**Kick-off: NEMA 17 stepper motor**

Makers of 3D printers, small routers and laboratory machines need a two-phase stepper motor for axes and feeders. They position by counting steps, without a sensor, so the motor must turn exactly 1.8° a step. We plan 300,000 a year.

**Fits and connections**
- Bracket: 22 mm pilot (+0/-0.05), 2 mm high; four M3 threads on a 31 mm square, with 4 mm of thread free for the customer's screws.
- Pulley: 5 mm shaft (+0/-0.012), standing 24 mm from the mounting face, with a flat 4.5 mm across and 15 mm long.
- Cable: six-way PH-series plug, 2.0 mm pitch, entering from the side. Phase A is on ways 1 and 4, phase B on 3 and 6.
- Driver: constant-current, 12 to 24 V, set to 1.7 A a phase.

**Size and mass**
- Body no more than 42.3 mm square and 45 mm long behind the mounting face.
- The connector, without its plug, may stand out up to 8 mm on one side.
- No more than 320 g, since many of these motors ride on a moving axis.

**Performance**
- Holding torque of at least 0.35 N m with both phases at 1.7 A.
- Moves at up to 600 rpm on 24 V machines.
- Belt pull of 25 N on the shaft, 20 mm from the mounting face, and 10 N along the shaft either way.

**Duty and surroundings**
- Machines hold position for hours at full current. Some brackets are plastic and carry off little heat, so the motor must manage in free air.
- Windings may give off no more than 3.5 W when hot.
- Indoors, dry, 0 to 45 °C, with light dust.

Processes and suppliers are open.

# The design

**Two hundred steps from two phases**

Two phases with either sign of current give four states, so 200 steps need a magnetic pattern that repeats 50 times a turn. A rotor magnetised round its rim would need 100 poles. On a 25 mm rotor each is 25π/100 = 0.79 mm wide, too fine to magnetise strongly. A plain toothed iron rotor has no such limit, but it ignores the sign of the current, so two phases can't give it a direction.

I take the hybrid: two iron cores of 50 teeth with an axially magnetised ring between them. One core is north, the other south, and they are turned half a tooth pitch (3.6°) apart. The stator has eight poles of six teeth. Neighbouring poles stand 45/7.2 = 6.25 tooth pitches apart, and that odd quarter makes each change of phase a 1.8° step.

**Length against mass**

The memo allows 45 mm, and a longer stack gives more torque. But a millimetre of active length holds about 680 mm² of stator iron, 450 mm² of rotor iron and 120 mm² of copper, nearly 10 g. Five more millimetres would take a 310 g motor to about 358 g. I settle on a 40 mm body: front cap 8, stack 23.45 and rear cap 8.55. The stack is 67 sheets of 0.35 mm M270-35A. Each rotor core is 29 of the same sheets, 10.15 mm long, and the magnet is 1.5 mm thick. I estimate 0.39 N m of holding torque, still to be tested, and take 0.42 N m as the load on the parts.

**Copper enough to stay cool**

Holding for hours in free air decides the winding. Each pole gets 25 turns of two 0.44 mm wires laid together, 0.304 mm² in all. A phase uses about 7.4 m, so it has 7.4 × 0.0172/0.304 = 0.42 ohm. Both phases give off 2 × 1.7² × 0.42 = 2.4 W cold, and about 3.0 W with the copper at 80 °C. The body has roughly 0.010 m² of surface, of which a plastic bracket covers 0.002. At 10 W/m²K that is a rise of nearly 40 K.

One 0.44 wire would double the loss to 4.9 W cold. Thirty turns in the same copper area would raise it by (30/25)² to 3.5 W cold, which is over the limit once hot. A single wire of the same area would be 0.62 mm thick and strain 28% round the 0.8 mm saddles that the coils turn on; the pair strains 22%.

The few turns also help speed. At 600 rpm the current alternates at 500 Hz. With an estimated 2.3 mH, it takes about 12 V to drive 1.7 A. That leaves room under 24 V for the voltage the motor generates.

The price is a full slot. Fifty wires are 7.6 mm² of copper in 14.4 mm² beside each pole, a fill of 0.53. The slot liners are therefore only 0.7 mm thick, and a 1 mm lane stays open between coils for a flat winding nozzle.

**A gap of 0.05 mm**

With so few turns the air gap must be small. At 1.5 T, 0.05 mm of air takes about 60 ampere-turns, while a pole supplies 25 × 1.7 = 42.5 and the magnet does the rest. A 0.1 mm gap would take 120. So the bore is honed to 25.1 mm and the rotor is ground to 25 mm on its shaft.

This gap depends on the caps. Each has its bearing seat and its register on the stack turned in one chucking. The rear cap has a spigot directly in the stator bore. A second spigot in front would take 1.35 mm from the rotor's 20.3 mm of toothed length, about 7%. The front cap instead centres by four corner lips on ground arcs of the stack, outside the bore.

Plain bushes could wear by hundredths of a millimetre, which is the gap itself. I buy two shielded 625 ball bearings, with centres 30.8 mm apart. I size the shaft for 28 N at 20 mm from the face, 23.65 mm ahead of the front bearing's centre. That puts about 50 N on the front bearing and 28 × 23.65/12.3 = 54 MPa of bending in the 5 mm shaft. A bought wave washer behind the rear bearing, compressed by 0.45 mm at an estimated 33 N/mm, pushes the rotor forward with 15 N. Shims in 0.1 mm steps take up the length tolerances.

The shaft is stainless 303. An ordinary steel one could carry about 19.6 mm² × 2 T between the cores, some 7% of the most the magnet can give (411 mm² × 1.3 T). The cores grip a raised knurl, 5.2 mm over its crests, in bores of 5.14 mm.

**Where the cable comes in**

The bought six-way header hangs under a small FR4 board in the rear cap. Its mouth stands 6.3 mm out from the body's side. The board rests on two pillars of the rear insulator, which also back the header against the plug's push. Each phase is one uncut pair of wires round its four poles, so the only winding joints are four solder lands on the board. Posts in the insulator's corners keep the links between coils away from the nozzle and the rotor.

**Making 300,000 a year**

At this number the caps are die-cast in A380 and machined where they locate, seat or take screws, so their walls have draft. Sheets are stamped and interlocked in the die, which asks for one outline through each stack. The insulators are moulded in PA6 V0 in two-plate tools, so nothing on them may undercut. The magnet is sintered NdFeB, and shafts are turned from bar. Bearings, header, washer, shims and tie screws are catalogue items.

**Putting it together**

1. Solder the header to the board.
2. Push both insulators into the stack. Wind phase A, then phase B over its links.
3. Stake the board to its pegs, solder the four winding ends and varnish the coils.
4. Press one core on the shaft from the front. Add the magnet and the second core from the rear, then coat and grind the rotor. Fit spacers and bearings.
5. Set the stator on the front cap and guide the rotor in. Close with the rear cap, shim and washer, and tighten four M3 × 35 tie screws from behind.
6. Turn the shaft by hand, then magnetise and test.

**Against the memo**

- Step of 1.8°: met on average, 360/(50 × 4). The error of single steps is to be tested.
- Holding torque of 0.35 N m: estimated 0.39; to be tested.
- Heat of 3.5 W: met by calculation, about 3.0 W at 80 °C and 3.5 W only near 130 °C. The temperature rise is to be tested. At 45 °C ambient the body reaches about 85 °C, so a bracket plastic that softens below that won't do; the buyer must be asked which are used.
- Body: met, 42 mm square (limit 42.3) and 40 mm long (45). Connector: met, 6.3 mm out (8).
- Mass: about 310 g by calculation, too near the 320 g limit to call. The first motors must be weighed, and the caps thinned if they are over.
- Pilot, shaft and flat: met, 21.97 mm and 2 mm high, 4.994 mm standing out 24 mm, and 4.5 mm across by 15 mm.
- Mounting threads: 4.3 mm free below the countersink, but only 3.8 mm of the 4 with a tie screw at its upper limit of 35.5 mm. They must be ordered at 35.2 mm at most. The tie screws fill the back of the same holes, so longer customer screws will hit them.
- Plug and its ways: met, six-way PH from the side, A on 1 and 4, B on 3 and 6.
- Belt pull of 25 N: the shaft bears it, at 54 MPa even for 28 N, against a fatigue limit of about 240 MPa. Whether the air gap stays open all round under the pull is to be tested.
- Axial 10 N: to be tested. The estimated preload is at least 13 N over a shim step. A harder push moves the shaft 0.15 mm before the washer lies flat.
- 600 rpm on 24 V: to be tested. At 12 V the current will fall off sooner.
- Light dust: to be tested. The bearings are shielded, but there is no gasket and a slit of 0.8 to 1 mm stays open on each side of the header. If dust gets in, the slits need a seal.
- 300,000 a year: the processes suit it in kind; cycle times and cost are still to be worked out.

The air gap is the main risk. If every tolerance fell at its limit together, the rotor could rub, hence the turn by hand before magnetising. Before release, fits, bearing play, heat and belt pull must be added up, and registers and seats tightened until a gap remains. The low resistance also means the motor must never be wired straight to a supply: 12 V would drive 29 A. And it is replaced, not repaired, because pulling out the rotor lets chips in.

design.py (build123d, millimetres) builds the pieces and their assembly, and ends with product, the parts list, where each made piece names the folder of its shop programs. Its other words: bodies: what moves as one, the first standing still; joins: how the copies of a body hold; joints: a tree, each at 0 in the pose drawn; flexible: thin and springy; order: each copy with the way it comes from, and how far; show: about six seconds of the product at work; set: formed after fitting; in_place: wound, tied or threaded where it sits; yearly: how many are made in a year; spec: the ratings, loads, sizes and flows of such a product; turn: leaves its place by turning; harnesses: wires and cables with their ends, holds and runs, cut to length; tolerances: datums, sizes and fits that matter, by piece.

FILE: design.py
"""NEMA 17 hybrid stepper motor, 42 x 40: two phases, 1.8 degrees a step, 1.7 A, for a constant-current driver."""
from math import cos, pi, radians, sin, tan

from build123d import *


# Frame and NEMA 17 face: four M3 on 31, pilot 22 x 2, shaft 5 x 24
SIDE, CORNER, CORNER_R = 42, 4, 1
SHEET = 0.35  # of stator and rotor
BODY_L, FRONT_L, STACK_L = 40, 8, 67 * SHEET
REAR_L = BODY_L - FRONT_L - STACK_L
HOLE_SQUARE, THREAD_D, THREAD_PITCH, THREAD_MOUTH = 31, 3, 0.5, 3.4
PILOT_D, PILOT_H, PILOT_CHAMFER = 22, 2, 0.4
SHAFT_D, SHAFT_OUT, SHAFT_CHAMFER = 5, 24, 0.5
FLAT_L, FLAT_DEPTH, FLAT_TURN = 15, 0.5, 10
CENTRE_MOUTH = 2
CENTRE_D, CENTRE_DEPTH = 1, 2  # 60 degree centre holes
SHAFT_L = 62  # rear end
OUTPUT_D = SHAFT_D - 0.006  # middle of h7, so that the front bearing slips over it
JOURNAL_D, JOURNAL_Z = SHAFT_D + 0.004, SHAFT_OUT + 0.5  # middle of k5, under the bearings
PILOT_PLAY, PLAY = 0.03, 0.01  # off the diameter of the pilot, and of spigot and stack
KNURL_D, KNURL_L, KNURL_LEAD = 5.2, 20, 0.5  # raised, straight-knurled seat of the rotor cores, over its crests
CORE_BORE = KNURL_D - 0.06  # passes clear over the journals and grips on the crests only

# Caps
OUTER_DRAFT, INNER_DRAFT = 1.5, 3
EDGE = 0.3
RECESS_D, RECESS_DEPTH, RECESS_DRAFT, LAND_D, LAND_DEPTH = 32, 0.5, 15, 23.5, 0.2
SHAFT_HOLE = 8.5
REGISTER_D, LIP_H, LIP_GAP = 50, 2, 28.4
NOTCH_W, NOTCH_DEPTH, LEDGE_X = 16, 6.5, 25
POCKET_R, POCKET_DEPTH, CAST_R = 19.6, 5.7, 0.8  # octagonal room for the coil ends
HUB_D, HUB_SUNK, SHOULDER_D = 20.5, 0.5, 13  # bearing hubs
SEAT_D = 16.006  # middle of 16 H6: the outer rings slide under the preload
SPIGOT_H, RING_D, RING_BORE, RING_DEPTH, REAR_HUB_D = 1.1, 25.7, 22.6, 5, 18.8  # rear spigot and hub
NOTCH_X, RELIEF_X, RELIEF_W, RELIEF_DEPTH = 14, 23, 13.4, 7.3  # room for leads, board and solder
REAR_POCKET = NOTCH_DEPTH  # deeper than the front one: the bare casting stays clear of the wires on the coils
SCREW_HOLE, HEAD_HOLE, HEAD_SUNK = 3.4, 6, 0.5  # tie screw seats

# Stator and rotor
STATOR_BLEND = 3
STACK_CHAMFER = 0.2  # clears the root of the front cap's lips
POLES, POLE_TEETH, ROTOR_TEETH = 8, 6, 50
ROTOR_D, AIR_GAP, CORE_L = 25, 0.05, 29 * SHEET  # the gap lies between a honed bore and ground teeth
ROTOR_BACK = SPIGOT_H + 0.4  # the rotor ends so far inside the stack, clear of the rear spigot
YOKE_R, SHOE_R, POLE_W, SLOT_MOUTH, SLOT_R = 19.1, 13.65, 4, 1.4, 1.2  # slots between two octagons
GROOVE_W, STATOR_GROOVE, ROTOR_GROOVE = 0.93, 0.5, 0.55  # width and depths between the teeth
MAGNET_D, MAGNET_BORE, MAGNET_L = 23.5, 5.4, 1.5  # grade N42SH, 1.3 T and 150 C
SPACER_D, SPACER_BORE, SPACER_L = 7.5, 5.2, 2
BORE_D = ROTOR_D + 2 * AIR_GAP
POLE_PITCH, TOOTH_PITCH = 360 / POLES, 360 / ROTOR_TEETH
ROTOR_L = 2 * CORE_L + MAGNET_L
ROTOR_FRONT = STACK_L - ROTOR_L - ROTOR_BACK
KNURL_Z = SHAFT_OUT + FRONT_L + ROTOR_FRONT + (ROTOR_L - KNURL_L) / 2

# Insulators and coils
MOULD_DRAFT = 0.5
WALL, LINER_L = 0.7, 11.5  # slot liners of even wall, the thinnest that the mould fills; they wedge in at their roots
SADDLE_T, SADDLE_R = 0.9, 0.8  # the wire turns over each pole's end on a rounded saddle
FLANGE_R, FLANGE_T, FLANGE_W, FLANGE_H = 13.4, 0.85, 8.6, 5.1
RIM_T, RIM_H = 0.8, 4.5
COIL_END, COIL_R = 3.6, 4
NEEDLE_LANE = 1  # stays free between neighbouring coils for a flat winding nozzle of 0.8
TURNS, STRANDS, WIRE_D = 25, 2, 0.44  # a low-resistance coil of two wires in hand, which needs no heat sink
VOLTS, AMPS, OHMS, TORQUE = 12, 1.7, 0.42, 420
WIRE_ROOM = 1.2  # takes the pair of wires however it lies
POST_R, POST_L, RIB_L = 17.7, 1.8, 2.3  # wire posts in the rear rim's corners, each on a rib at the back of the needle's lane
LINED_TIP = WALL + LINER_L * tan(radians(MOULD_DRAFT))  # how far a liner stands into the slot at its tip
RIM_R, SADDLE_W = YOKE_R - WALL, POLE_W + 2 * WALL

# Socket: a bought side-entry header for a six-way PH series plug (2.0 pitch, 0.5 square posts)
SOCKET_X, SOCKET_W, SOCKET_H, SOCKET_R = 27.3, 14.6, 5.3, 0.3
PLUG_W, PLUG_H, PLUG_DEPTH, WINDOW_W = 12.9, 3.5, 4.6, 9
CHEEK_T, RAMP_H, RAMP_L = 0.6, 0.2, 0.5  # the cheeks spring over the plug's bumps, on a ramp either way
FLUTE_W, FLUTE_DEPTH, FLUTE_SPAN, FLUTE_X = 1, 0.3, 11.6, 26
DETENT_X, DETENT_L = 25.1, 1.6  # PH series: windows for the plug's two bumps
CORED_X, CORED_L, CORED_DEPTH = 21.7, 1, 1  # pockets at the flutes' ends, their depth
PINS, PIN_PITCH, PIN, PIN_POINT, PIN_TIP, PIN_Z = 6, 2, 0.5, 0.15, 26, CHEEK_T + 1.2  # the outer two stand behind the cheeks
NETS = {1: "A1", 3: "B1", 4: "A2", 6: "B2"}  # the ways of the usual motor lead; they follow the poles, so no two leads cross
TAIL_X, TAIL_Z, PIN_BEND = SOCKET_X - 6.25, 6.9, 0.75  # PH series: the solder tails, clipped
SOCKET_L, SOCKET_BACK, SOCKET_RIB = 7.6, 20.5, 0.7  # PH series: length over the two ribs behind the back wall

# Terminal board, heat-staked on two pillars of the rear insulator
PEG_D, PEG_X, PEG_SPAN, PEG_HEAD_D, PEG_HEAD_H = 1.2, 19.2, 6, 2, 0.4
PILLAR_X, PILLAR_L, PILLAR_W = 18.5, 1.9, 1.8
BOARD_X, BOARD_T, BOARD_R, LAND_X = 16.2, 0.8, 0.5, 19
PIN_HOLE, PEG_HOLE, WIRE_SLOT_L, WIRE_SLOT_R = 0.9, 1.4, 1.2, 0.35
PIN_YS = [((PINS - 1) / 2 - i) * PIN_PITCH for i in range(PINS)]  # PH series: way 1 is on the left, seen into the mouth with the window up
LAND_YS = [PIN_YS[way - 1] for way in NETS]

# Links and leads: the winding's own wires, on three tracks between the rear insulator's tip flanges and its rim
WIRE = f"{STRANDS * pi * WIRE_D ** 2 / 4:.1f} mm2 enamelled copper orange"  # both wires in hand as one of the same copper
COIL_TOP = SADDLE_T + COIL_END
UNDER, OVER = SADDLE_T + WIRE_ROOM / 2, COIL_TOP + WIRE_ROOM / 2  # a wire on a saddle, and on a coil's end
RIM_TRACK, FLANGE_TRACK = RIM_R - WIRE_ROOM / 2, FLANGE_R + FLANGE_T + WIRE_ROOM / 2
MID_TRACK, CORNER_Y = FLANGE_TRACK + WIRE_ROOM, RIM_TRACK * tan(radians(POLE_PITCH / 2))
LINK_Y, LINK_L = 4, 21.2  # a link leaves and enters its coils so far off their middles, and is so long between
LEAD_ANGLE, START_RISE, FINISH_RISE = 15, 0.1, 0.5  # a lead leaves its coil so far off the pole's middle, and on this slope

# Bought parts
BEARING_D, BEARING_W, INNER_RING_D, SHIELD_D, SHIELD_SUNK = 16, 5, 8.5, 13.4, 0.3  # 625-ZZ
BALL_D, BALL_PLAY, BALL_CIRCLE, SHIELD_BORE = 2.8, 0.01, 10.5, 8.6
WAVE_D, WAVE_BORE, WAVE_T, WAVES, WAVE_FREE, WAVE_FITTED = 15.6, 11, 0.15, 3, 0.75, 0.3
SHIM_D, SHIM_BORE, SHIM_T = 15.9, 10, 0.5  # DIN 988, picked in steps of 0.1 to each motor's gauged end play
SCREW_L, HEAD_D, HEAD_RIM = 35, 5.5, 0.4  # ISO 7046; leaves 4.5 of each mounting thread free
CROSS_L, CROSS_W, CROSS_DEPTH = 2.9, 0.7, 1.3
HEAD_H = HEAD_RIM + (HEAD_D - THREAD_D) / 2

# Caps and insulators have z = 0 on the stack's end face, and z pointing away from the stack.
FRONT_BEARING, REAR_BEARING = SPACER_L - ROTOR_FRONT, SPACER_L - ROTOR_BACK
FRONT_SEAT = FRONT_BEARING + BEARING_W
REAR_SEAT = REAR_BEARING + BEARING_W + WAVE_FITTED + SHIM_T


def screw_places(z=0):
    return Locations([Pos(0, 0, z) * place for place in GridLocations(HOLE_SQUARE, HOLE_SQUARE, 2, 2)])


def pair(x, span):
    return [(x, span / 2), (x, -span / 2)]


def cap_outline():
    with BuildSketch() as outline:
        Rectangle(SIDE, SIDE)
        chamfer(outline.vertices(), CORNER)
        fillet(outline.vertices(), CORNER_R)
    return outline.sketch


def octagon(apothem):
    """An octagon with a flat across each pole."""
    with BuildSketch() as shape:
        RegularPolygon(apothem, POLES, major_radius=False, rotation=POLE_PITCH / 2)
    return shape.sketch


def cap_shell(length, depth, hub_d, hub_z):
    """The drafted cup of either cap, with a solid hub in the middle."""
    with BuildPart() as shell:
        extrude(cap_outline(), length, taper=OUTER_DRAFT)
        chamfer(shell.edges().group_by(Axis.Z)[-1], EDGE)
        with BuildPart(mode=Mode.SUBTRACT) as pocket:
            with BuildSketch() as mouth:
                add(octagon(POCKET_R))
                fillet(mouth.vertices(), 2 * CAST_R)
            extrude(amount=depth, taper=INNER_DRAFT)
            with BuildSketch(Plane.XY.offset(hub_z)):
                Circle(hub_d / 2)
            extrude(amount=depth, taper=-INNER_DRAFT, mode=Mode.SUBTRACT)
            fillet(pocket.faces().sort_by(Axis.Z)[-1].edges(), CAST_R)
    return shell.part


def bearing_seat(floor):
    """The seat of a 625 bearing, 16 H6, with its lead-in."""
    with BuildPart() as seat:
        with BuildSketch(Plane.XZ):
            r = SEAT_D / 2
            Polygon((0, HUB_SUNK), (r + EDGE, HUB_SUNK), (r, HUB_SUNK + EDGE), (r, floor), (0, floor), align=None)
        revolve(axis=Axis.Z)
    return seat.part


def make_front_cap(register=REGISTER_D):
    with BuildPart() as cap:
        add(cap_shell(FRONT_L, POCKET_DEPTH, HUB_D, HUB_SUNK))
        with BuildSketch():  # corner lips that centre the cap on the stack
            add(cap_outline())
            Rectangle(SIDE, LIP_GAP, mode=Mode.SUBTRACT)
            Rectangle(LIP_GAP, SIDE, mode=Mode.SUBTRACT)
        extrude(amount=-LIP_H, taper=OUTER_DRAFT)
        with BuildSketch():
            Circle(register / 2)
        extrude(amount=-LIP_H, mode=Mode.SUBTRACT)
        with BuildSketch(Plane.XY.offset(FRONT_L)):
            Circle(RECESS_D / 2)
        extrude(amount=-RECESS_DEPTH, taper=RECESS_DRAFT, mode=Mode.SUBTRACT)
        with BuildSketch(Plane.XY.offset(FRONT_L - RECESS_DEPTH)):
            Circle(LAND_D / 2)
        extrude(amount=RECESS_DEPTH - LAND_DEPTH)
        with BuildSketch(Plane.XY.offset(FRONT_L - LAND_DEPTH)):  # NEMA 17 pilot
            Circle((PILOT_D - PILOT_PLAY) / 2)
        extrude(amount=PILOT_H + LAND_DEPTH)
        chamfer(cap.edges().group_by(Axis.Z)[-1], PILOT_CHAMFER)
        add(bearing_seat(FRONT_SEAT), mode=Mode.SUBTRACT)
        with BuildPart(mode=Mode.SUBTRACT) as relief:  # the shoulder bears on the outer ring only
            with BuildSketch(Plane.XY.offset(FRONT_SEAT)):
                Circle(SHOULDER_D / 2)
            extrude(amount=FRONT_L - FRONT_SEAT, taper=2 * INNER_DRAFT)
            fillet(relief.edges().group_by(Axis.Z)[-1], CAST_R)
        Hole(SHAFT_HOLE / 2)
        with screw_places(FRONT_L):  # NEMA 17 mounting threads, M3 through
            CounterSinkHole(THREAD_D / 2, THREAD_MOUTH / 2, counter_sink_angle=90)
    return cap.part


def notch(reach):
    """The rear cap's opening for socket and board, out to x = reach."""
    with BuildPart() as room:
        with BuildSketch(Plane.XY.offset(NOTCH_DEPTH)):
            with Locations((NOTCH_X, 0)):
                RectangleRounded(reach - NOTCH_X, NOTCH_W, CAST_R, align=(Align.MIN, Align.CENTER))
        extrude(amount=-NOTCH_DEPTH, taper=-INNER_DRAFT)
    return room.part


def make_rear_cap():
    with BuildPart() as cap:
        add(cap_shell(REAR_L, REAR_POCKET, RING_D, EDGE))
        with BuildSketch(Plane.XY.offset(EDGE)):  # spigot for the stator's bore; its root lies behind the face
            Circle((BORE_D - PLAY) / 2)
        extrude(amount=-SPIGOT_H - EDGE)
        chamfer(cap.edges().group_by(Axis.Z)[0], EDGE)
        with BuildSketch(Plane.XY.offset(-SPIGOT_H)):  # cored between spigot and hub
            Circle(RING_BORE / 2)
        extrude(amount=RING_DEPTH, taper=INNER_DRAFT, mode=Mode.SUBTRACT)
        with BuildSketch(Plane.XY.offset(HUB_SUNK)):
            Circle(REAR_HUB_D / 2)
        extrude(amount=POCKET_DEPTH, taper=-INNER_DRAFT)
        add(bearing_seat(REAR_SEAT), mode=Mode.SUBTRACT)
        Hole(SHAFT_HOLE / 2)
        with BuildSketch(Plane.XY.offset(NOTCH_DEPTH)):  # ledge that shields the board
            with Locations((LEDGE_X, 0)):
                RectangleRounded(LEDGE_X - NOTCH_X, NOTCH_W, CORNER_R / 2, align=(Align.MAX, Align.CENTER))
        extrude(amount=REAR_L - NOTCH_DEPTH, taper=OUTER_DRAFT)
        add(notch(SOCKET_X), mode=Mode.SUBTRACT)
        with BuildSketch(Plane.XY.offset(NOTCH_DEPTH)):
            with Locations((NOTCH_X, 0)):
                RectangleRounded(RELIEF_X - NOTCH_X, RELIEF_W, CAST_R, align=(Align.MIN, Align.CENTER))
        extrude(amount=RELIEF_DEPTH - NOTCH_DEPTH, taper=INNER_DRAFT, mode=Mode.SUBTRACT)
        cone_z = REAR_L - HEAD_SUNK - HEAD_RIM + (HEAD_HOLE - HEAD_D) / 2
        with screw_places(cone_z):  # sunk seats of the countersunk heads
            CounterSinkHole(SCREW_HOLE / 2, HEAD_HOLE / 2, counter_sink_angle=90)
        with BuildSketch(Plane.XY.offset(cone_z)):
            with screw_places():
                Circle(HEAD_HOLE / 2)
        extrude(amount=REAR_L - cone_z, taper=-2 * INNER_DRAFT, mode=Mode.SUBTRACT)
    return cap.part


def slots(lining):
    """The eight winding slots and their mouths, inside a lining of this thickness."""
    with BuildSketch() as room:
        add(octagon(YOKE_R - lining))
        add(octagon(SHOE_R + lining), rotation=POLE_PITCH / 2, mode=Mode.SUBTRACT)
        with PolarLocations(SHOE_R, POLES):
            Rectangle(YOKE_R, POLE_W + 2 * lining, mode=Mode.SUBTRACT)
        fillet(room.vertices(), SLOT_R - lining)
        with PolarLocations(SHOE_R, POLES, POLE_PITCH / 2):
            Rectangle(POLE_W, SLOT_MOUTH)
    return room.sketch


def stator_sheet(stock=0):
    grooves = POLE_TEETH - 1
    with BuildSketch() as sheet:
        Rectangle(SIDE, SIDE)
        Circle((REGISTER_D - PLAY) / 2 + stock, mode=Mode.INTERSECT)
        fillet(sheet.vertices(), STATOR_BLEND)
        Circle(BORE_D / 2 - stock, mode=Mode.SUBTRACT)
        add(slots(0), mode=Mode.SUBTRACT)
        for pole in range(POLES):
            first = pole * POLE_PITCH - (grooves - 1) / 2 * TOOTH_PITCH
            with PolarLocations(BORE_D / 2, grooves, first, grooves * TOOTH_PITCH):
                SlotOverall(2 * STATOR_GROOVE, GROOVE_W, mode=Mode.SUBTRACT)
        with screw_places():
            Circle(SCREW_HOLE / 2, mode=Mode.SUBTRACT)
    return sheet.sketch


def make_stator_core():
    """The stack as one solid, without the fine seams and the interlocks of its sheets"""
    with BuildPart() as core:
        extrude(stator_sheet(), STACK_L)
        with BuildSketch(Plane.XZ):  # lead-in on the corner arcs
            r = (REGISTER_D - PLAY) / 2
            Polygon((r - STACK_CHAMFER, 0), (r + 1, 0), (r + 1, STACK_CHAMFER + 1), align=None)
        revolve(axis=Axis.Z, mode=Mode.SUBTRACT)
    return core.part


def rotor_sheet(stock=0):
    with BuildSketch() as sheet:
        Circle(ROTOR_D / 2 + stock)
        Circle(CORE_BORE / 2, mode=Mode.SUBTRACT)
        with PolarLocations(ROTOR_D / 2, ROTOR_TEETH):
            SlotOverall(2 * ROTOR_GROOVE, GROOVE_W, mode=Mode.SUBTRACT)
    return sheet.sketch


def make_rotor_core():
    with BuildPart() as core:
        extrude(rotor_sheet(), CORE_L)
    return core.part


def sleeve(outside, bore, length):
    with BuildPart() as ring:
        with BuildSketch():
            Circle(outside / 2)
            Circle(bore / 2, mode=Mode.SUBTRACT)
        extrude(amount=length)
    return ring.part


def make_magnet():
    return sleeve(MAGNET_D, MAGNET_BORE, MAGNET_L)


def make_spacer():
    return sleeve(SPACER_D, SPACER_BORE, SPACER_L)


def make_shaft():
    """The output end is at z = 0."""
    with BuildPart() as shaft:
        with BuildSketch():
            Circle(OUTPUT_D / 2)
        extrude(amount=JOURNAL_Z)
        with BuildSketch(Plane.XY.offset(JOURNAL_Z)):
            Circle(JOURNAL_D / 2)
        extrude(amount=SHAFT_L - JOURNAL_Z)
        rims = shaft.edges().group_by(Axis.Z)
        chamfer(rims[0] + rims[-1], SHAFT_CHAMFER)
        with BuildSketch(Plane.XZ):  # seat of the cores, with a lead-in at each end
            r, end = KNURL_D / 2, KNURL_Z + KNURL_L
            Polygon((JOURNAL_D / 2, KNURL_Z - KNURL_LEAD), (r, KNURL_Z), (r, end), (JOURNAL_D / 2, end + KNURL_LEAD), align=None)
        revolve(axis=Axis.Z)
        with Locations(Rot(180, 0, 0), Pos(0, 0, SHAFT_L)):
            CounterSinkHole(CENTRE_D / 2, CENTRE_MOUTH / 2, CENTRE_DEPTH, counter_sink_angle=60)
        with BuildSketch():  # flat for a pulley's set screw
            with Locations((SHAFT_D / 2, 0)):
                Rectangle(2 * FLAT_DEPTH, SHAFT_D)
        extrude(amount=FLAT_L, mode=Mode.SUBTRACT)
    return shaft.part


def make_shim():
    return sleeve(SHIM_D, SHIM_BORE, SHIM_T)


def saddle():
    """The coil's seat on one pole's end, from tip flange to rim."""
    with BuildPart() as seat:
        with BuildSketch(Plane.YZ.offset(FLANGE_R + FLANGE_T / 3)) as section:
            Rectangle(SADDLE_W, SADDLE_T, align=(Align.CENTER, Align.MIN))
            fillet(section.vertices().group_by(Axis.Y)[-1], SADDLE_R)
        extrude(amount=RIM_R - FLANGE_R)
    return seat.part


def lined_slots(lining):
    """The slots inside a lining, over a liner's length, narrowing by the draft."""
    with BuildPart() as slot:
        extrude(slots(lining).faces()[0], -LINER_L)
        draft(slot.solid().faces().filter_by(Plane.XY, reverse=True), Plane.XY, -MOULD_DRAFT)
    return Part() + PolarLocations(0, POLES) * slot.part


def make_front_insulator():
    with BuildPart() as insulator:
        with BuildSketch() as rim:
            add(octagon(RIM_R + RIM_T))
            fillet(rim.vertices(), SLOT_R - WALL + RIM_T)
            offset(amount=-RIM_T, mode=Mode.SUBTRACT)
        extrude(amount=RIM_H, taper=MOULD_DRAFT)
        with BuildSketch():  # tip flanges
            with PolarLocations(FLANGE_R, POLES):
                Rectangle(3 * FLANGE_T, FLANGE_W)
            Circle(FLANGE_R + FLANGE_T, mode=Mode.INTERSECT)
            Circle(FLANGE_R, mode=Mode.SUBTRACT)
        extrude(amount=FLANGE_H, taper=MOULD_DRAFT)
        with PolarLocations(0, POLES):
            add(saddle())
        with BuildPart():  # slot liners, which end just short of the stack's middle
            add(lined_slots(0))
            add(lined_slots(WALL), mode=Mode.SUBTRACT)
    return insulator.part


def wire_post():
    """Keeps the links against the rim, out of the nozzle's way. Its rib runs down the liner, so that the mould has no undercut."""
    with BuildPart() as post:
        with BuildSketch(Plane.XY.offset(-LINER_L)):
            SlotOverall(POST_L, NEEDLE_LANE)
        extrude(amount=LINER_L + SOCKET_H, taper=MOULD_DRAFT)
        with BuildSketch(Plane.XY.offset(-LINER_L)):
            Rectangle(RIB_L, NEEDLE_LANE, align=(Align.MIN, Align.CENTER))
        extrude(amount=LINER_L + SADDLE_T, taper=MOULD_DRAFT)
    return post.part


def make_rear_insulator(staked=True):
    """Before staking, the stock of each peg's head stands on the peg."""
    head_d, upright = PEG_HEAD_D if staked else PEG_D, (Align.CENTER, Align.CENTER, Align.MIN)
    with BuildPart() as insulator:
        add(make_front_insulator())
        with PolarLocations(POST_R, POLES, POLE_PITCH / 2):  # two of the posts also carry the board's inner corners
            add(wire_post())
        with BuildSketch():  # pillars that carry the board and back the socket against the plug's push
            with Locations(pair(PILLAR_X, PEG_SPAN)):
                Rectangle(PILLAR_L, PILLAR_W, align=(Align.MIN, Align.CENTER))
        extrude(amount=SOCKET_H, taper=MOULD_DRAFT)
        with Locations((0, 0, SOCKET_H)), Locations(pair(PEG_X, PEG_SPAN)):
            Cylinder(PEG_D / 2, BOARD_T, align=upright)
            with Locations((0, 0, BOARD_T)):
                Cylinder(head_d / 2, PEG_HEAD_H * (PEG_HEAD_D / head_d) ** 2, align=upright)
    return insulator.part


def plug_room():
    """The socket's hollow, with its lead-in, the window for the plug's keys and the ramps out of the detents."""
    middle = (0, CHEEK_T + PLUG_H / 2)
    with BuildPart() as room:
        with BuildSketch(Plane.YZ.offset(SOCKET_X - PLUG_DEPTH)):
            with Locations(middle):
                Rectangle(PLUG_W, PLUG_H)
        extrude(amount=PLUG_DEPTH, taper=-MOULD_DRAFT)
        for x, flare in ((SOCKET_X - RAMP_L, 0), (SOCKET_X, 2 * RAMP_H)):
            with BuildSketch(Plane.YZ.offset(x)):
                with Locations(middle):
                    Rectangle(PLUG_W + flare, PLUG_H + flare)
        loft()
        with BuildSketch():
            with Locations((SOCKET_X - PLUG_DEPTH / 2, 0)):
                Rectangle(PLUG_DEPTH, WINDOW_W)
        extrude(amount=CHEEK_T)
        with BuildSketch(Plane.XZ.offset(FLUTE_SPAN / 2), Plane.XZ.offset(-FLUTE_SPAN / 2)):
            with Locations((DETENT_X, CHEEK_T)):
                Polygon((0, 0), (0, -RAMP_H), (RAMP_L, 0), align=None)
        extrude(amount=FLUTE_W / 2, both=True)
    return room.part


def make_socket():
    """The header's shell; its six contacts come fitted."""
    inward = (Align.MAX, Align.CENTER)
    with BuildPart() as socket:
        with BuildSketch() as shell:
            with Locations((SOCKET_X, 0)):
                Rectangle(SOCKET_L, SOCKET_W, align=inward)
            fillet(shell.vertices().group_by(Axis.X)[-1], SOCKET_R)
            with Locations((SOCKET_BACK, 0)):
                Rectangle(SOCKET_L, SOCKET_W - 2 * SOCKET_RIB, align=inward, mode=Mode.SUBTRACT)
        extrude(amount=SOCKET_H, taper=MOULD_DRAFT)
        add(plug_room(), mode=Mode.SUBTRACT)
        with Locations([(0, y) for y in PIN_YS]):
            add(make_contact(), mode=Mode.SUBTRACT)
        for x, length, depth in ((CORED_X, CORED_L, CORED_DEPTH), (DETENT_X, DETENT_X - CORED_X, FLUTE_DEPTH),
                                 (DETENT_X, DETENT_L, CHEEK_T), (FLUTE_X, FLUTE_X - DETENT_X, FLUTE_DEPTH / 2)):
            with BuildSketch():  # in each cheek: a pocket, a flute, the detent window, and the flute's shallow end
                with Locations(pair(x, FLUTE_SPAN)):
                    Rectangle(length, FLUTE_W, align=inward)
            extrude(amount=depth, mode=Mode.SUBTRACT)
    return socket.part


def make_coil():
    """The room that one pole's winding fills; the pole points along x, z = 0 is the stack's middle."""
    eye_l, half_pitch = STACK_L + 2 * SADDLE_T, radians(POLE_PITCH / 2)
    apex, back = NEEDLE_LANE / 2 / sin(half_pitch), YOKE_R - LINED_TIP
    half_width = (back - apex) * tan(half_pitch)
    with BuildPart() as coil:
        with BuildSketch(Plane.YZ.offset(back)):
            RectangleRounded(2 * half_width, eye_l + 2 * COIL_END, COIL_R)
            RectangleRounded(POLE_W + 2 * LINED_TIP, eye_l, SADDLE_R, mode=Mode.SUBTRACT)
        extrude(amount=-back)
        with BuildSketch():  # between rim, tip flange and the needle's lanes
            Polygon((apex, 0), (back, -half_width), (back, half_width), align=None)
            Circle(FLANGE_R + FLANGE_T, mode=Mode.SUBTRACT)
        extrude(amount=eye_l, both=True, mode=Mode.INTERSECT)
        with BuildSketch():  # the lined pole and its shoe
            add(octagon(YOKE_R))
            add(slots(LINED_TIP), mode=Mode.SUBTRACT)
            add(octagon(SHOE_R + LINED_TIP), rotation=POLE_PITCH / 2)
        extrude(amount=STACK_L / 2, both=True, mode=Mode.SUBTRACT)
        with Locations((RIM_R, 0, eye_l / 2)):  # the turns ride over the wire that lies on the rear saddle, against the rim
            Box(WIRE_ROOM, 2 * half_width, WIRE_ROOM, align=(Align.MAX, Align.CENTER, Align.MIN), mode=Mode.SUBTRACT)
    return coil.part


def make_contact():
    with BuildPart() as contact:
        with BuildLine(Plane.XZ):
            FilletPolyline((PIN_TIP, PIN_Z), (TAIL_X, PIN_Z), (TAIL_X, TAIL_Z), radius=PIN_BEND)
        with BuildSketch(Plane.YZ.offset(PIN_TIP)):
            with Locations((0, PIN_Z)):
                Rectangle(PIN, PIN)
        sweep()
        chamfer(contact.edges().group_by(Axis.X)[-1] + contact.edges().group_by(Axis.Z)[-1], PIN_POINT)
    return contact.part


def make_terminal_board():
    with BuildPart() as board:
        with BuildSketch() as outline:
            with Locations((BOARD_X, 0)):
                RectangleRounded(LEDGE_X - BOARD_X, SOCKET_W, BOARD_R, align=(Align.MIN, Align.CENTER))
            with Locations([(BOARD_X, y) for y in LAND_YS]):  # open slots into which the winding's ends are laid
                SlotOverall(2 * WIRE_SLOT_L, WIRE_ROOM, mode=Mode.SUBTRACT)
            fillet(outline.vertices().group_by(Axis.X)[0].sort_by(Axis.Y)[1:-1], WIRE_SLOT_R)  # round mouths spare the enamel
        extrude(amount=BOARD_T)
        with Locations([(TAIL_X, y) for y in PIN_YS]):
            Hole(PIN_HOLE / 2)
        with Locations(pair(PEG_X, PEG_SPAN)):
            Hole(PEG_HOLE / 2)
    return board.part


def make_inner_ring():
    with BuildPart() as ring:
        add(sleeve(INNER_RING_D, SHAFT_D, BEARING_W))
        with Locations((0, 0, BEARING_W / 2)):  # raceway
            Torus(BALL_CIRCLE / 2, BALL_D / 2 + BALL_PLAY, mode=Mode.SUBTRACT)
    return ring.part


def make_outer_ring():
    with BuildPart() as ring:
        add(sleeve(BEARING_D, SHIELD_D, BEARING_W))
        chamfer(ring.edges().filter_by(GeomType.CIRCLE).group_by(SortBy.RADIUS)[-1], EDGE)
        with Locations((0, 0, SHIELD_SUNK)):
            add(sleeve(SHIELD_D, SHIELD_BORE, BEARING_W - 2 * SHIELD_SUNK))
        with Locations((0, 0, BEARING_W / 2)):  # the row of balls as one ring
            Torus(BALL_CIRCLE / 2, BALL_D / 2)
    return ring.part


def make_wave_washer():
    """At its free height, about z = 0. Fitted, it preloads the bearings with 15 N; pressed flat, it stays elastic and stops the shaft."""
    rise = (WAVE_FREE - WAVE_T) / 2
    rims = [Spline([(d / 2 * cos(a), d / 2 * sin(a), rise * cos(WAVES * a) - WAVE_T / 2)
                    for a in map(radians, range(0, 360, 15))], periodic=True) for d in (WAVE_BORE, WAVE_D)]
    with BuildPart() as washer:
        add(Solid.extrude(Face.make_surface_from_curves(*(rim.edge() for rim in rims)), (0, 0, WAVE_T)))
    return washer.part


def make_tie_screw():
    with BuildPart() as screw:
        with BuildSketch():
            Circle(HEAD_D / 2)
        extrude(amount=-HEAD_H)
        chamfer(screw.edges().group_by(Axis.Z)[0], HEAD_H - HEAD_RIM)
        with BuildSketch():
            Circle(THREAD_D / 2)
        extrude(amount=-SCREW_L)
        chamfer(screw.edges().group_by(Axis.Z)[0], EDGE)
        with BuildSketch():  # cross recess
            Rectangle(CROSS_L, CROSS_W)
            Rectangle(CROSS_W, CROSS_L)
        extrude(amount=-CROSS_DEPTH, mode=Mode.SUBTRACT)
    return screw.part


# The motor lies on its side; the mounting face is at y = 0 and the shaft points to -y.
AXIS_Z = SIDE / 2
FACE = Location((0, 0, AXIS_Z), (-90, 0, 0))
MIDDLE = FACE * Pos(0, 0, FRONT_L + STACK_L / 2)
ROTOR = FACE * Pos(0, 0, FRONT_L + ROTOR_FRONT + ROTOR_L / 2)
FRONT = FACE * Pos(0, 0, FRONT_L) * Rot(180, 0, 0)
REAR = FACE * Pos(0, 0, FRONT_L + STACK_L)
BEARINGS = [FRONT * Pos(0, 0, FRONT_BEARING), REAR * Pos(0, 0, REAR_BEARING)]

if __name__ == "__main__":
    coil, contact, rotor_core, spacer = make_coil(), make_contact(), make_rotor_core(), make_spacer()
    inner_ring, outer_ring, tie_screw = make_inner_ring(), make_outer_ring(), make_tie_screw()
    assembly = Compound(children=[
        FRONT * make_front_cap(),  # Front cap-1
        REAR * make_rear_cap(),  # Rear cap-1
        FACE * Pos(0, 0, FRONT_L) * make_stator_core(),  # Stator core-1
        FRONT * make_front_insulator(),  # Front insulator-1
        REAR * make_rear_insulator(),  # Rear insulator-1
        *[MIDDLE * Rot(0, 0, pole * POLE_PITCH) * coil for pole in range(POLES)],  # Coil
        REAR * make_socket(),  # Socket-1
        *[REAR * Pos(0, y, 0) * contact for y in PIN_YS],  # Contact
        REAR * Pos(0, 0, SOCKET_H) * make_terminal_board(),  # Terminal board-1
        FACE * Pos(0, 0, -SHAFT_OUT) * Rot(0, 0, FLAT_TURN) * make_shaft(),  # Shaft-1
        ROTOR * Pos(0, 0, -ROTOR_L / 2) * rotor_core,  # Rotor core-1
        ROTOR * Pos(0, 0, -MAGNET_L / 2) * make_magnet(),  # Magnet-1
        ROTOR * Pos(0, 0, MAGNET_L / 2) * Rot(0, 0, TOOTH_PITCH / 2) * rotor_core,  # Rotor core-2
        FRONT * Pos(0, 0, -ROTOR_FRONT) * spacer,  # Front spacer-1
        REAR * Pos(0, 0, -ROTOR_BACK) * spacer,  # Rear spacer-1
        *[place * inner_ring for place in BEARINGS],  # Bearing inner ring
        *[place * outer_ring for place in BEARINGS],  # Bearing outer ring
        REAR * Pos(0, 0, REAR_SEAT - SHIM_T - WAVE_FITTED / 2) * make_wave_washer(),  # Wave washer-1
        REAR * Pos(0, 0, REAR_SEAT - SHIM_T) * make_shim(),  # Shim-1
        *[REAR * place * tie_screw for place in screw_places(REAR_L - HEAD_SUNK)],  # Tie screw
    ])


def copies(name, count):
    return [f"{name}-{n + 1}" for n in range(count)]


def at_pole(pole, *point):
    """A point behind the stack, with x along this pole (a fraction lies between two). Pole 1 is under the board."""
    return list((REAR * Rot(0, 0, (pole - 1) * POLE_PITCH) * Pos(point)).position)


def heading(pole, *way):
    return list(Vector(at_pole(pole, *way)) - REAR.position)


def coil_end(pole, at, out):
    return {"on": f"Coil-{pole}", "by": "lead", "at": at_pole(pole, *at), "out": heading(pole, *out)}


def lead_end(pole, track, side, sense, rise):
    """A lead leaves its coil's shoulder on this side, along a track and in this sense round the axis."""
    return coil_end(pole, *(Vector(v).rotate(Axis.Z, side * LEAD_ANGLE) for v in ((track, 0, COIL_TOP), (0, sense, rise))))


def coil_hold(pole, track, level):
    """A wire that crosses a pole is wound over, or lies on the finished coil and is bonded by its varnish."""
    coil = f"Coil-{pole}"
    how = {"by": coil, "after": coil} if level == UNDER else {"by": "glue", "on": coil, "after": "@terminal"}
    return {**how, "at": at_pole(pole, track, 0, level), "along": heading(pole, 0, 1, 0)}


def phase(name, poles, level, ends, holds, leads):
    """One unbroken pair of wires: from a land, round these poles in alternate senses, to a second land."""
    runs, wires = [], []
    root_z, post_z = level - WIRE_ROOM / 2, min(level, COIL_TOP)
    for way, via in leads.items():  # over the coils and up through a slot of the board; the enamel is a solderable grade
        ends[f"land {way}"] = {"board": "Terminal board-1", "ref": "J2", "out": [-1, 0, 0], "after": "@terminal"}
        runs.append([*via, f"land {way}"])
        wires.append([NETS[way], f"{via[0]}.1", f"land {way}.{way}", WIRE, AMPS])
    for a, b in zip(poles, poles[1:]):  # along the rim, behind a post on either side of the pole between
        finish, crossed, start = f"finish {a}", f"pole {a + 1}", f"start {b}"
        for end, pole, side in ((finish, a, 1), (start, b, -1)):
            ends[end] = coil_end(pole, (RIM_TRACK, side * LINK_Y, root_z), (0, side * (CORNER_Y - LINK_Y), post_z - root_z))
        holds[crossed] = coil_hold(a + 1, RIM_TRACK, level)
        first, second = (at_pole(a + 1, RIM_TRACK, y, post_z) for y in (-CORNER_Y, CORNER_Y))
        runs.append({"via": [finish, LINK_L / 2, first, crossed, LINK_L / 2, second, start], "dressed": True})
        wires.append([f"{name} {a}-{b}", f"{finish}.1", f"{start}.1", WIRE, AMPS])
    return {"name": f"Phase {name}", "after": f"Coil-{poles[-1]}", "ends": ends, "holds": holds, "runs": runs, "wires": wires}


def on_round(d, z, angle=45):
    return [d / 2 * cos(radians(angle)), d / 2 * sin(radians(angle)), z]


def register(d, size):
    """A cap's register, held to its stack face and bearing seat."""
    seat = [0, 0, BEARING_W]
    return {"datums": [[0, (POCKET_R + SIDE / 2) / 2, 0], seat],
            "features": [{"at": seat, "size": "JS6"}, {"at": on_round(d, -EDGE), "size": size, "position": 0.02}]}


BACK, AHEAD = [0, 1, 0], [0, -1, 0]
HEADER = "PH series side-entry header, six ways at 2.0 pitch, 2 A"
COILS, CONTACTS = copies("Coil", POLES), copies("Contact", PINS)
product = {
    "name": "NEMA 17 hybrid stepper motor",
    "yearly": 300000,
    "pieces": {
        "Front cap": {"folder": "front_cap", "material": "aluminium A380", "finish": "aluminium"},
        "Rear cap": {"folder": "rear_cap", "material": "aluminium A380", "finish": "aluminium"},
        "Stator core": {"folder": "stator_core", "material": "electrical steel M270-35A", "finish": "black paint"},
        "Front insulator": {"folder": "front_insulator", "material": "PA6 V0", "finish": "#eeeedd plastic"},
        "Rear insulator": {"folder": "rear_insulator", "material": "PA6 V0", "finish": "#eeeedd plastic", "set": True},
        "Coil": {"folder": "coil", "material": "copper winding", "finish": "copper"},
        "Terminal board": {"folder": "terminal_board", "material": "FR4", "finish": "green plastic"},
        "Shaft": {"folder": "shaft", "material": "stainless steel 303", "finish": "stainless steel"},
        "Rotor core": {"folder": "rotor_core", "material": "electrical steel M270-35A", "finish": "steel", "inside": "green paint"},
        "Magnet": {"folder": "magnet", "material": "magnet NdFeB", "finish": "nickel"},
        "Front spacer": {"folder": "spacer", "material": "PA6-GF30", "finish": "black plastic"},
        "Rear spacer": {"folder": "spacer", "material": "PA6-GF30", "finish": "white plastic"},
        "Socket": {"bought": HEADER, "material": "PA6 V0", "finish": "#eeeedd plastic"},
        "Contact": {"bought": HEADER, "material": "brass C260", "finish": "tin"},
        "Bearing inner ring": {"bought": "BEARING 625"},
        "Bearing outer ring": {"bought": "BEARING 625"},
        "Wave washer": {"bought": f"bearing preload wave washer {WAVE_BORE} x {WAVE_D} x {WAVE_T}", "material": "spring steel",
                        "finish": "blackened steel", "flexible": True},
        "Shim": {"bought": f"shim ring DIN 988 {SHIM_BORE} x {BEARING_D} x {SHIM_T}", "material": "steel", "finish": "steel"},
        "Tie screw": {"bought": f"cross-recess countersunk screw ISO 7046 M3 x {SCREW_L} with locking patch",
                      "material": "steel", "finish": "zinc steel",
                      "threads": [{"male": True, "d": THREAD_D, "pitch": THREAD_PITCH, "from": [0, 0, -HEAD_H], "to": [0, 0, -SCREW_L]}]},
    },
    "bodies": {
        "frame": ["Stator core-1"],
        "rotor": ["Shaft-1", "Magnet-1", "Front spacer-1", "Rear spacer-1",
                  *copies("Rotor core", 2), *copies("Bearing inner ring", 2)],
    },
    "joins": [
        *[[copy, "Shaft-1", "press"] for copy in copies("Rotor core", 2) + copies("Bearing inner ring", 2)],
        *[["Magnet-1", copy, "glue"] for copy in copies("Rotor core", 2)],
        # The coils are wound tight over both insulators and varnished
        *[[copy, end, "glue"] for copy in COILS for end in ("Front insulator-1", "Rear insulator-1")],
        ["Rear insulator-1", "Terminal board-1", "stake"],
        *[[copy, "Terminal board-1", "solder"] for copy in CONTACTS],
    ],
    "joints": [{"name": "turn", "type": "hinge", "on": "frame", "moves": "rotor", "at": [0, 0, AXIS_Z], "axis": BACK}],
    # Phase A: way 1, coils 3, 5, 7, 1, way 4. Phase B: way 3, coils 2, 4, 6, 8, way 6. Plug and cable belong to the host machine.
    # A is wound first, so its links lie under the coils of B, and those of B on the coils of A
    "harnesses": [
        phase("A", (3, 5, 7, 1), UNDER, holds={"pole 2": coil_hold(2, MID_TRACK, OVER)},
              ends={"start 3": lead_end(3, MID_TRACK, -1, -1, START_RISE), "finish 1": lead_end(1, FLANGE_TRACK, -1, 1, FINISH_RISE)},
              leads={1: ["start 3", 8.6, "pole 2", 9.9, at_pole(1.6, MID_TRACK, 0, OVER)], 4: ["finish 1", 5.4]}),
        phase("B", (2, 4, 6, 8), OVER, holds={},
              ends={"start 2": lead_end(2, FLANGE_TRACK, -1, -1, START_RISE), "finish 8": lead_end(8, MID_TRACK, 1, 1, FINISH_RISE)},
              leads={3: ["start 2", 9.4, at_pole(1.3, FLANGE_TRACK, 0, OVER)], 6: ["finish 8", 5.8]})],
    "order": [
        {"group": "terminal", "steps": [{"put": ["Terminal board-1"]}, {"put": ["Socket-1", *CONTACTS], "from": AHEAD, "travel": 5}]},
        {"group": "stator", "steps": [
            {"put": ["Stator core-1"]},
            {"put": ["Front insulator-1"], "from": AHEAD, "travel": 15},
            {"put": ["Rear insulator-1"], "from": BACK, "travel": 15},
            {"put": COILS[0::2], "in_place": "wound"},
            {"put": COILS[1::2], "in_place": "wound"},
            {"put": ["@terminal"], "from": BACK, "travel": 10}]},
        {"group": "rotor", "steps": [
            {"put": ["Shaft-1"]},
            # Each core is pressed on from its own end, to the press's stop, so that it meets fresh knurl
            {"put": ["Rotor core-1"], "from": AHEAD, "travel": 45},
            {"put": ["Magnet-1"], "from": BACK, "travel": 25},
            {"put": ["Rotor core-2"], "from": BACK, "travel": 20},
            {"put": ["Front spacer-1"], "from": AHEAD, "travel": 36},
            {"put": ["Rear spacer-1"], "from": BACK, "travel": 10},
            {"put": ["Bearing inner ring-1", "Bearing outer ring-1"], "from": AHEAD, "travel": 33},
            {"put": ["Bearing inner ring-2", "Bearing outer ring-2"], "from": BACK, "travel": 8}]},
        # A dab of grease keeps shim and washer in the seat
        {"group": "rear end", "steps": [
            {"put": ["Rear cap-1"]},
            {"put": ["Shim-1"], "from": AHEAD, "travel": 10},
            {"put": ["Wave washer-1"], "from": AHEAD, "travel": 10}]},
        {"put": ["Front cap-1"]},
        {"put": ["@stator"], "from": BACK, "travel": 10},
        {"put": ["@rotor"], "from": BACK, "travel": 65},
        {"put": ["@rear end"], "from": BACK, "travel": 12},
        {"put": copies("Tie screw", 4), "from": BACK, "travel": 38},
    ],
    # The air gap rests on the caps' registers, each fine-turned in one chucking with its bearing seat, and on the ground cores
    "tolerances": {
        "Front cap": register(REGISTER_D, "JS6"), "Rear cap": register(BORE_D - PLAY, "js6"),
        "Stator core": {"features": [{"at": on_round(BORE_D, STACK_L / 2, TOOTH_PITCH / 2), "size": "JS6"},
                                     {"at": on_round(REGISTER_D - PLAY, LIP_H), "size": "js6", "position": 0.01}]},
        "Rotor core": {"features": [{"at": on_round(ROTOR_D, CORE_L / 2, TOOTH_PITCH / 2), "size": "js6"}]}},
    "show": [*[{"move": {"turn": n * TOOTH_PITCH / 4}, "seconds": 0.25} for n in range(1, 5)],
             {"move": {"turn": 720}, "seconds": 3, "steady": True}, {"move": {"turn": 0}, "seconds": 2}],
    "spec": {
        "size": [AXIS_Z + SOCKET_X, SHAFT_OUT + BODY_L, SIDE], "grams": 280,
        "volts": VOLTS, "watts": round(2 * AMPS ** 2 * OHMS, 1),  # copper loss with both phases on
        # The field turns the rotor directly, so drive and output are one joint; the torque is that at rest
        "work": [{"drive": "turn", "by": "motor", "out": "turn", "travel": 360, "newtons": TORQUE, "rated": TORQUE}],
        "mates": [["Front cap-1", "NEMA 17 motor"], ["Socket-1", "PH six-way socket"]],
        "loads": [{"on": "Shaft-1", "newtons": 28, "way": [0, 0, -1], "at": [0, -20, AXIS_Z]},
                  {"on": "Shaft-1", "newtons": 10, "way": BACK, "at": [0, -SHAFT_OUT, AXIS_Z]},
                  {"joint": "turn", "newton_metres": TORQUE / 1000}],
    },
}
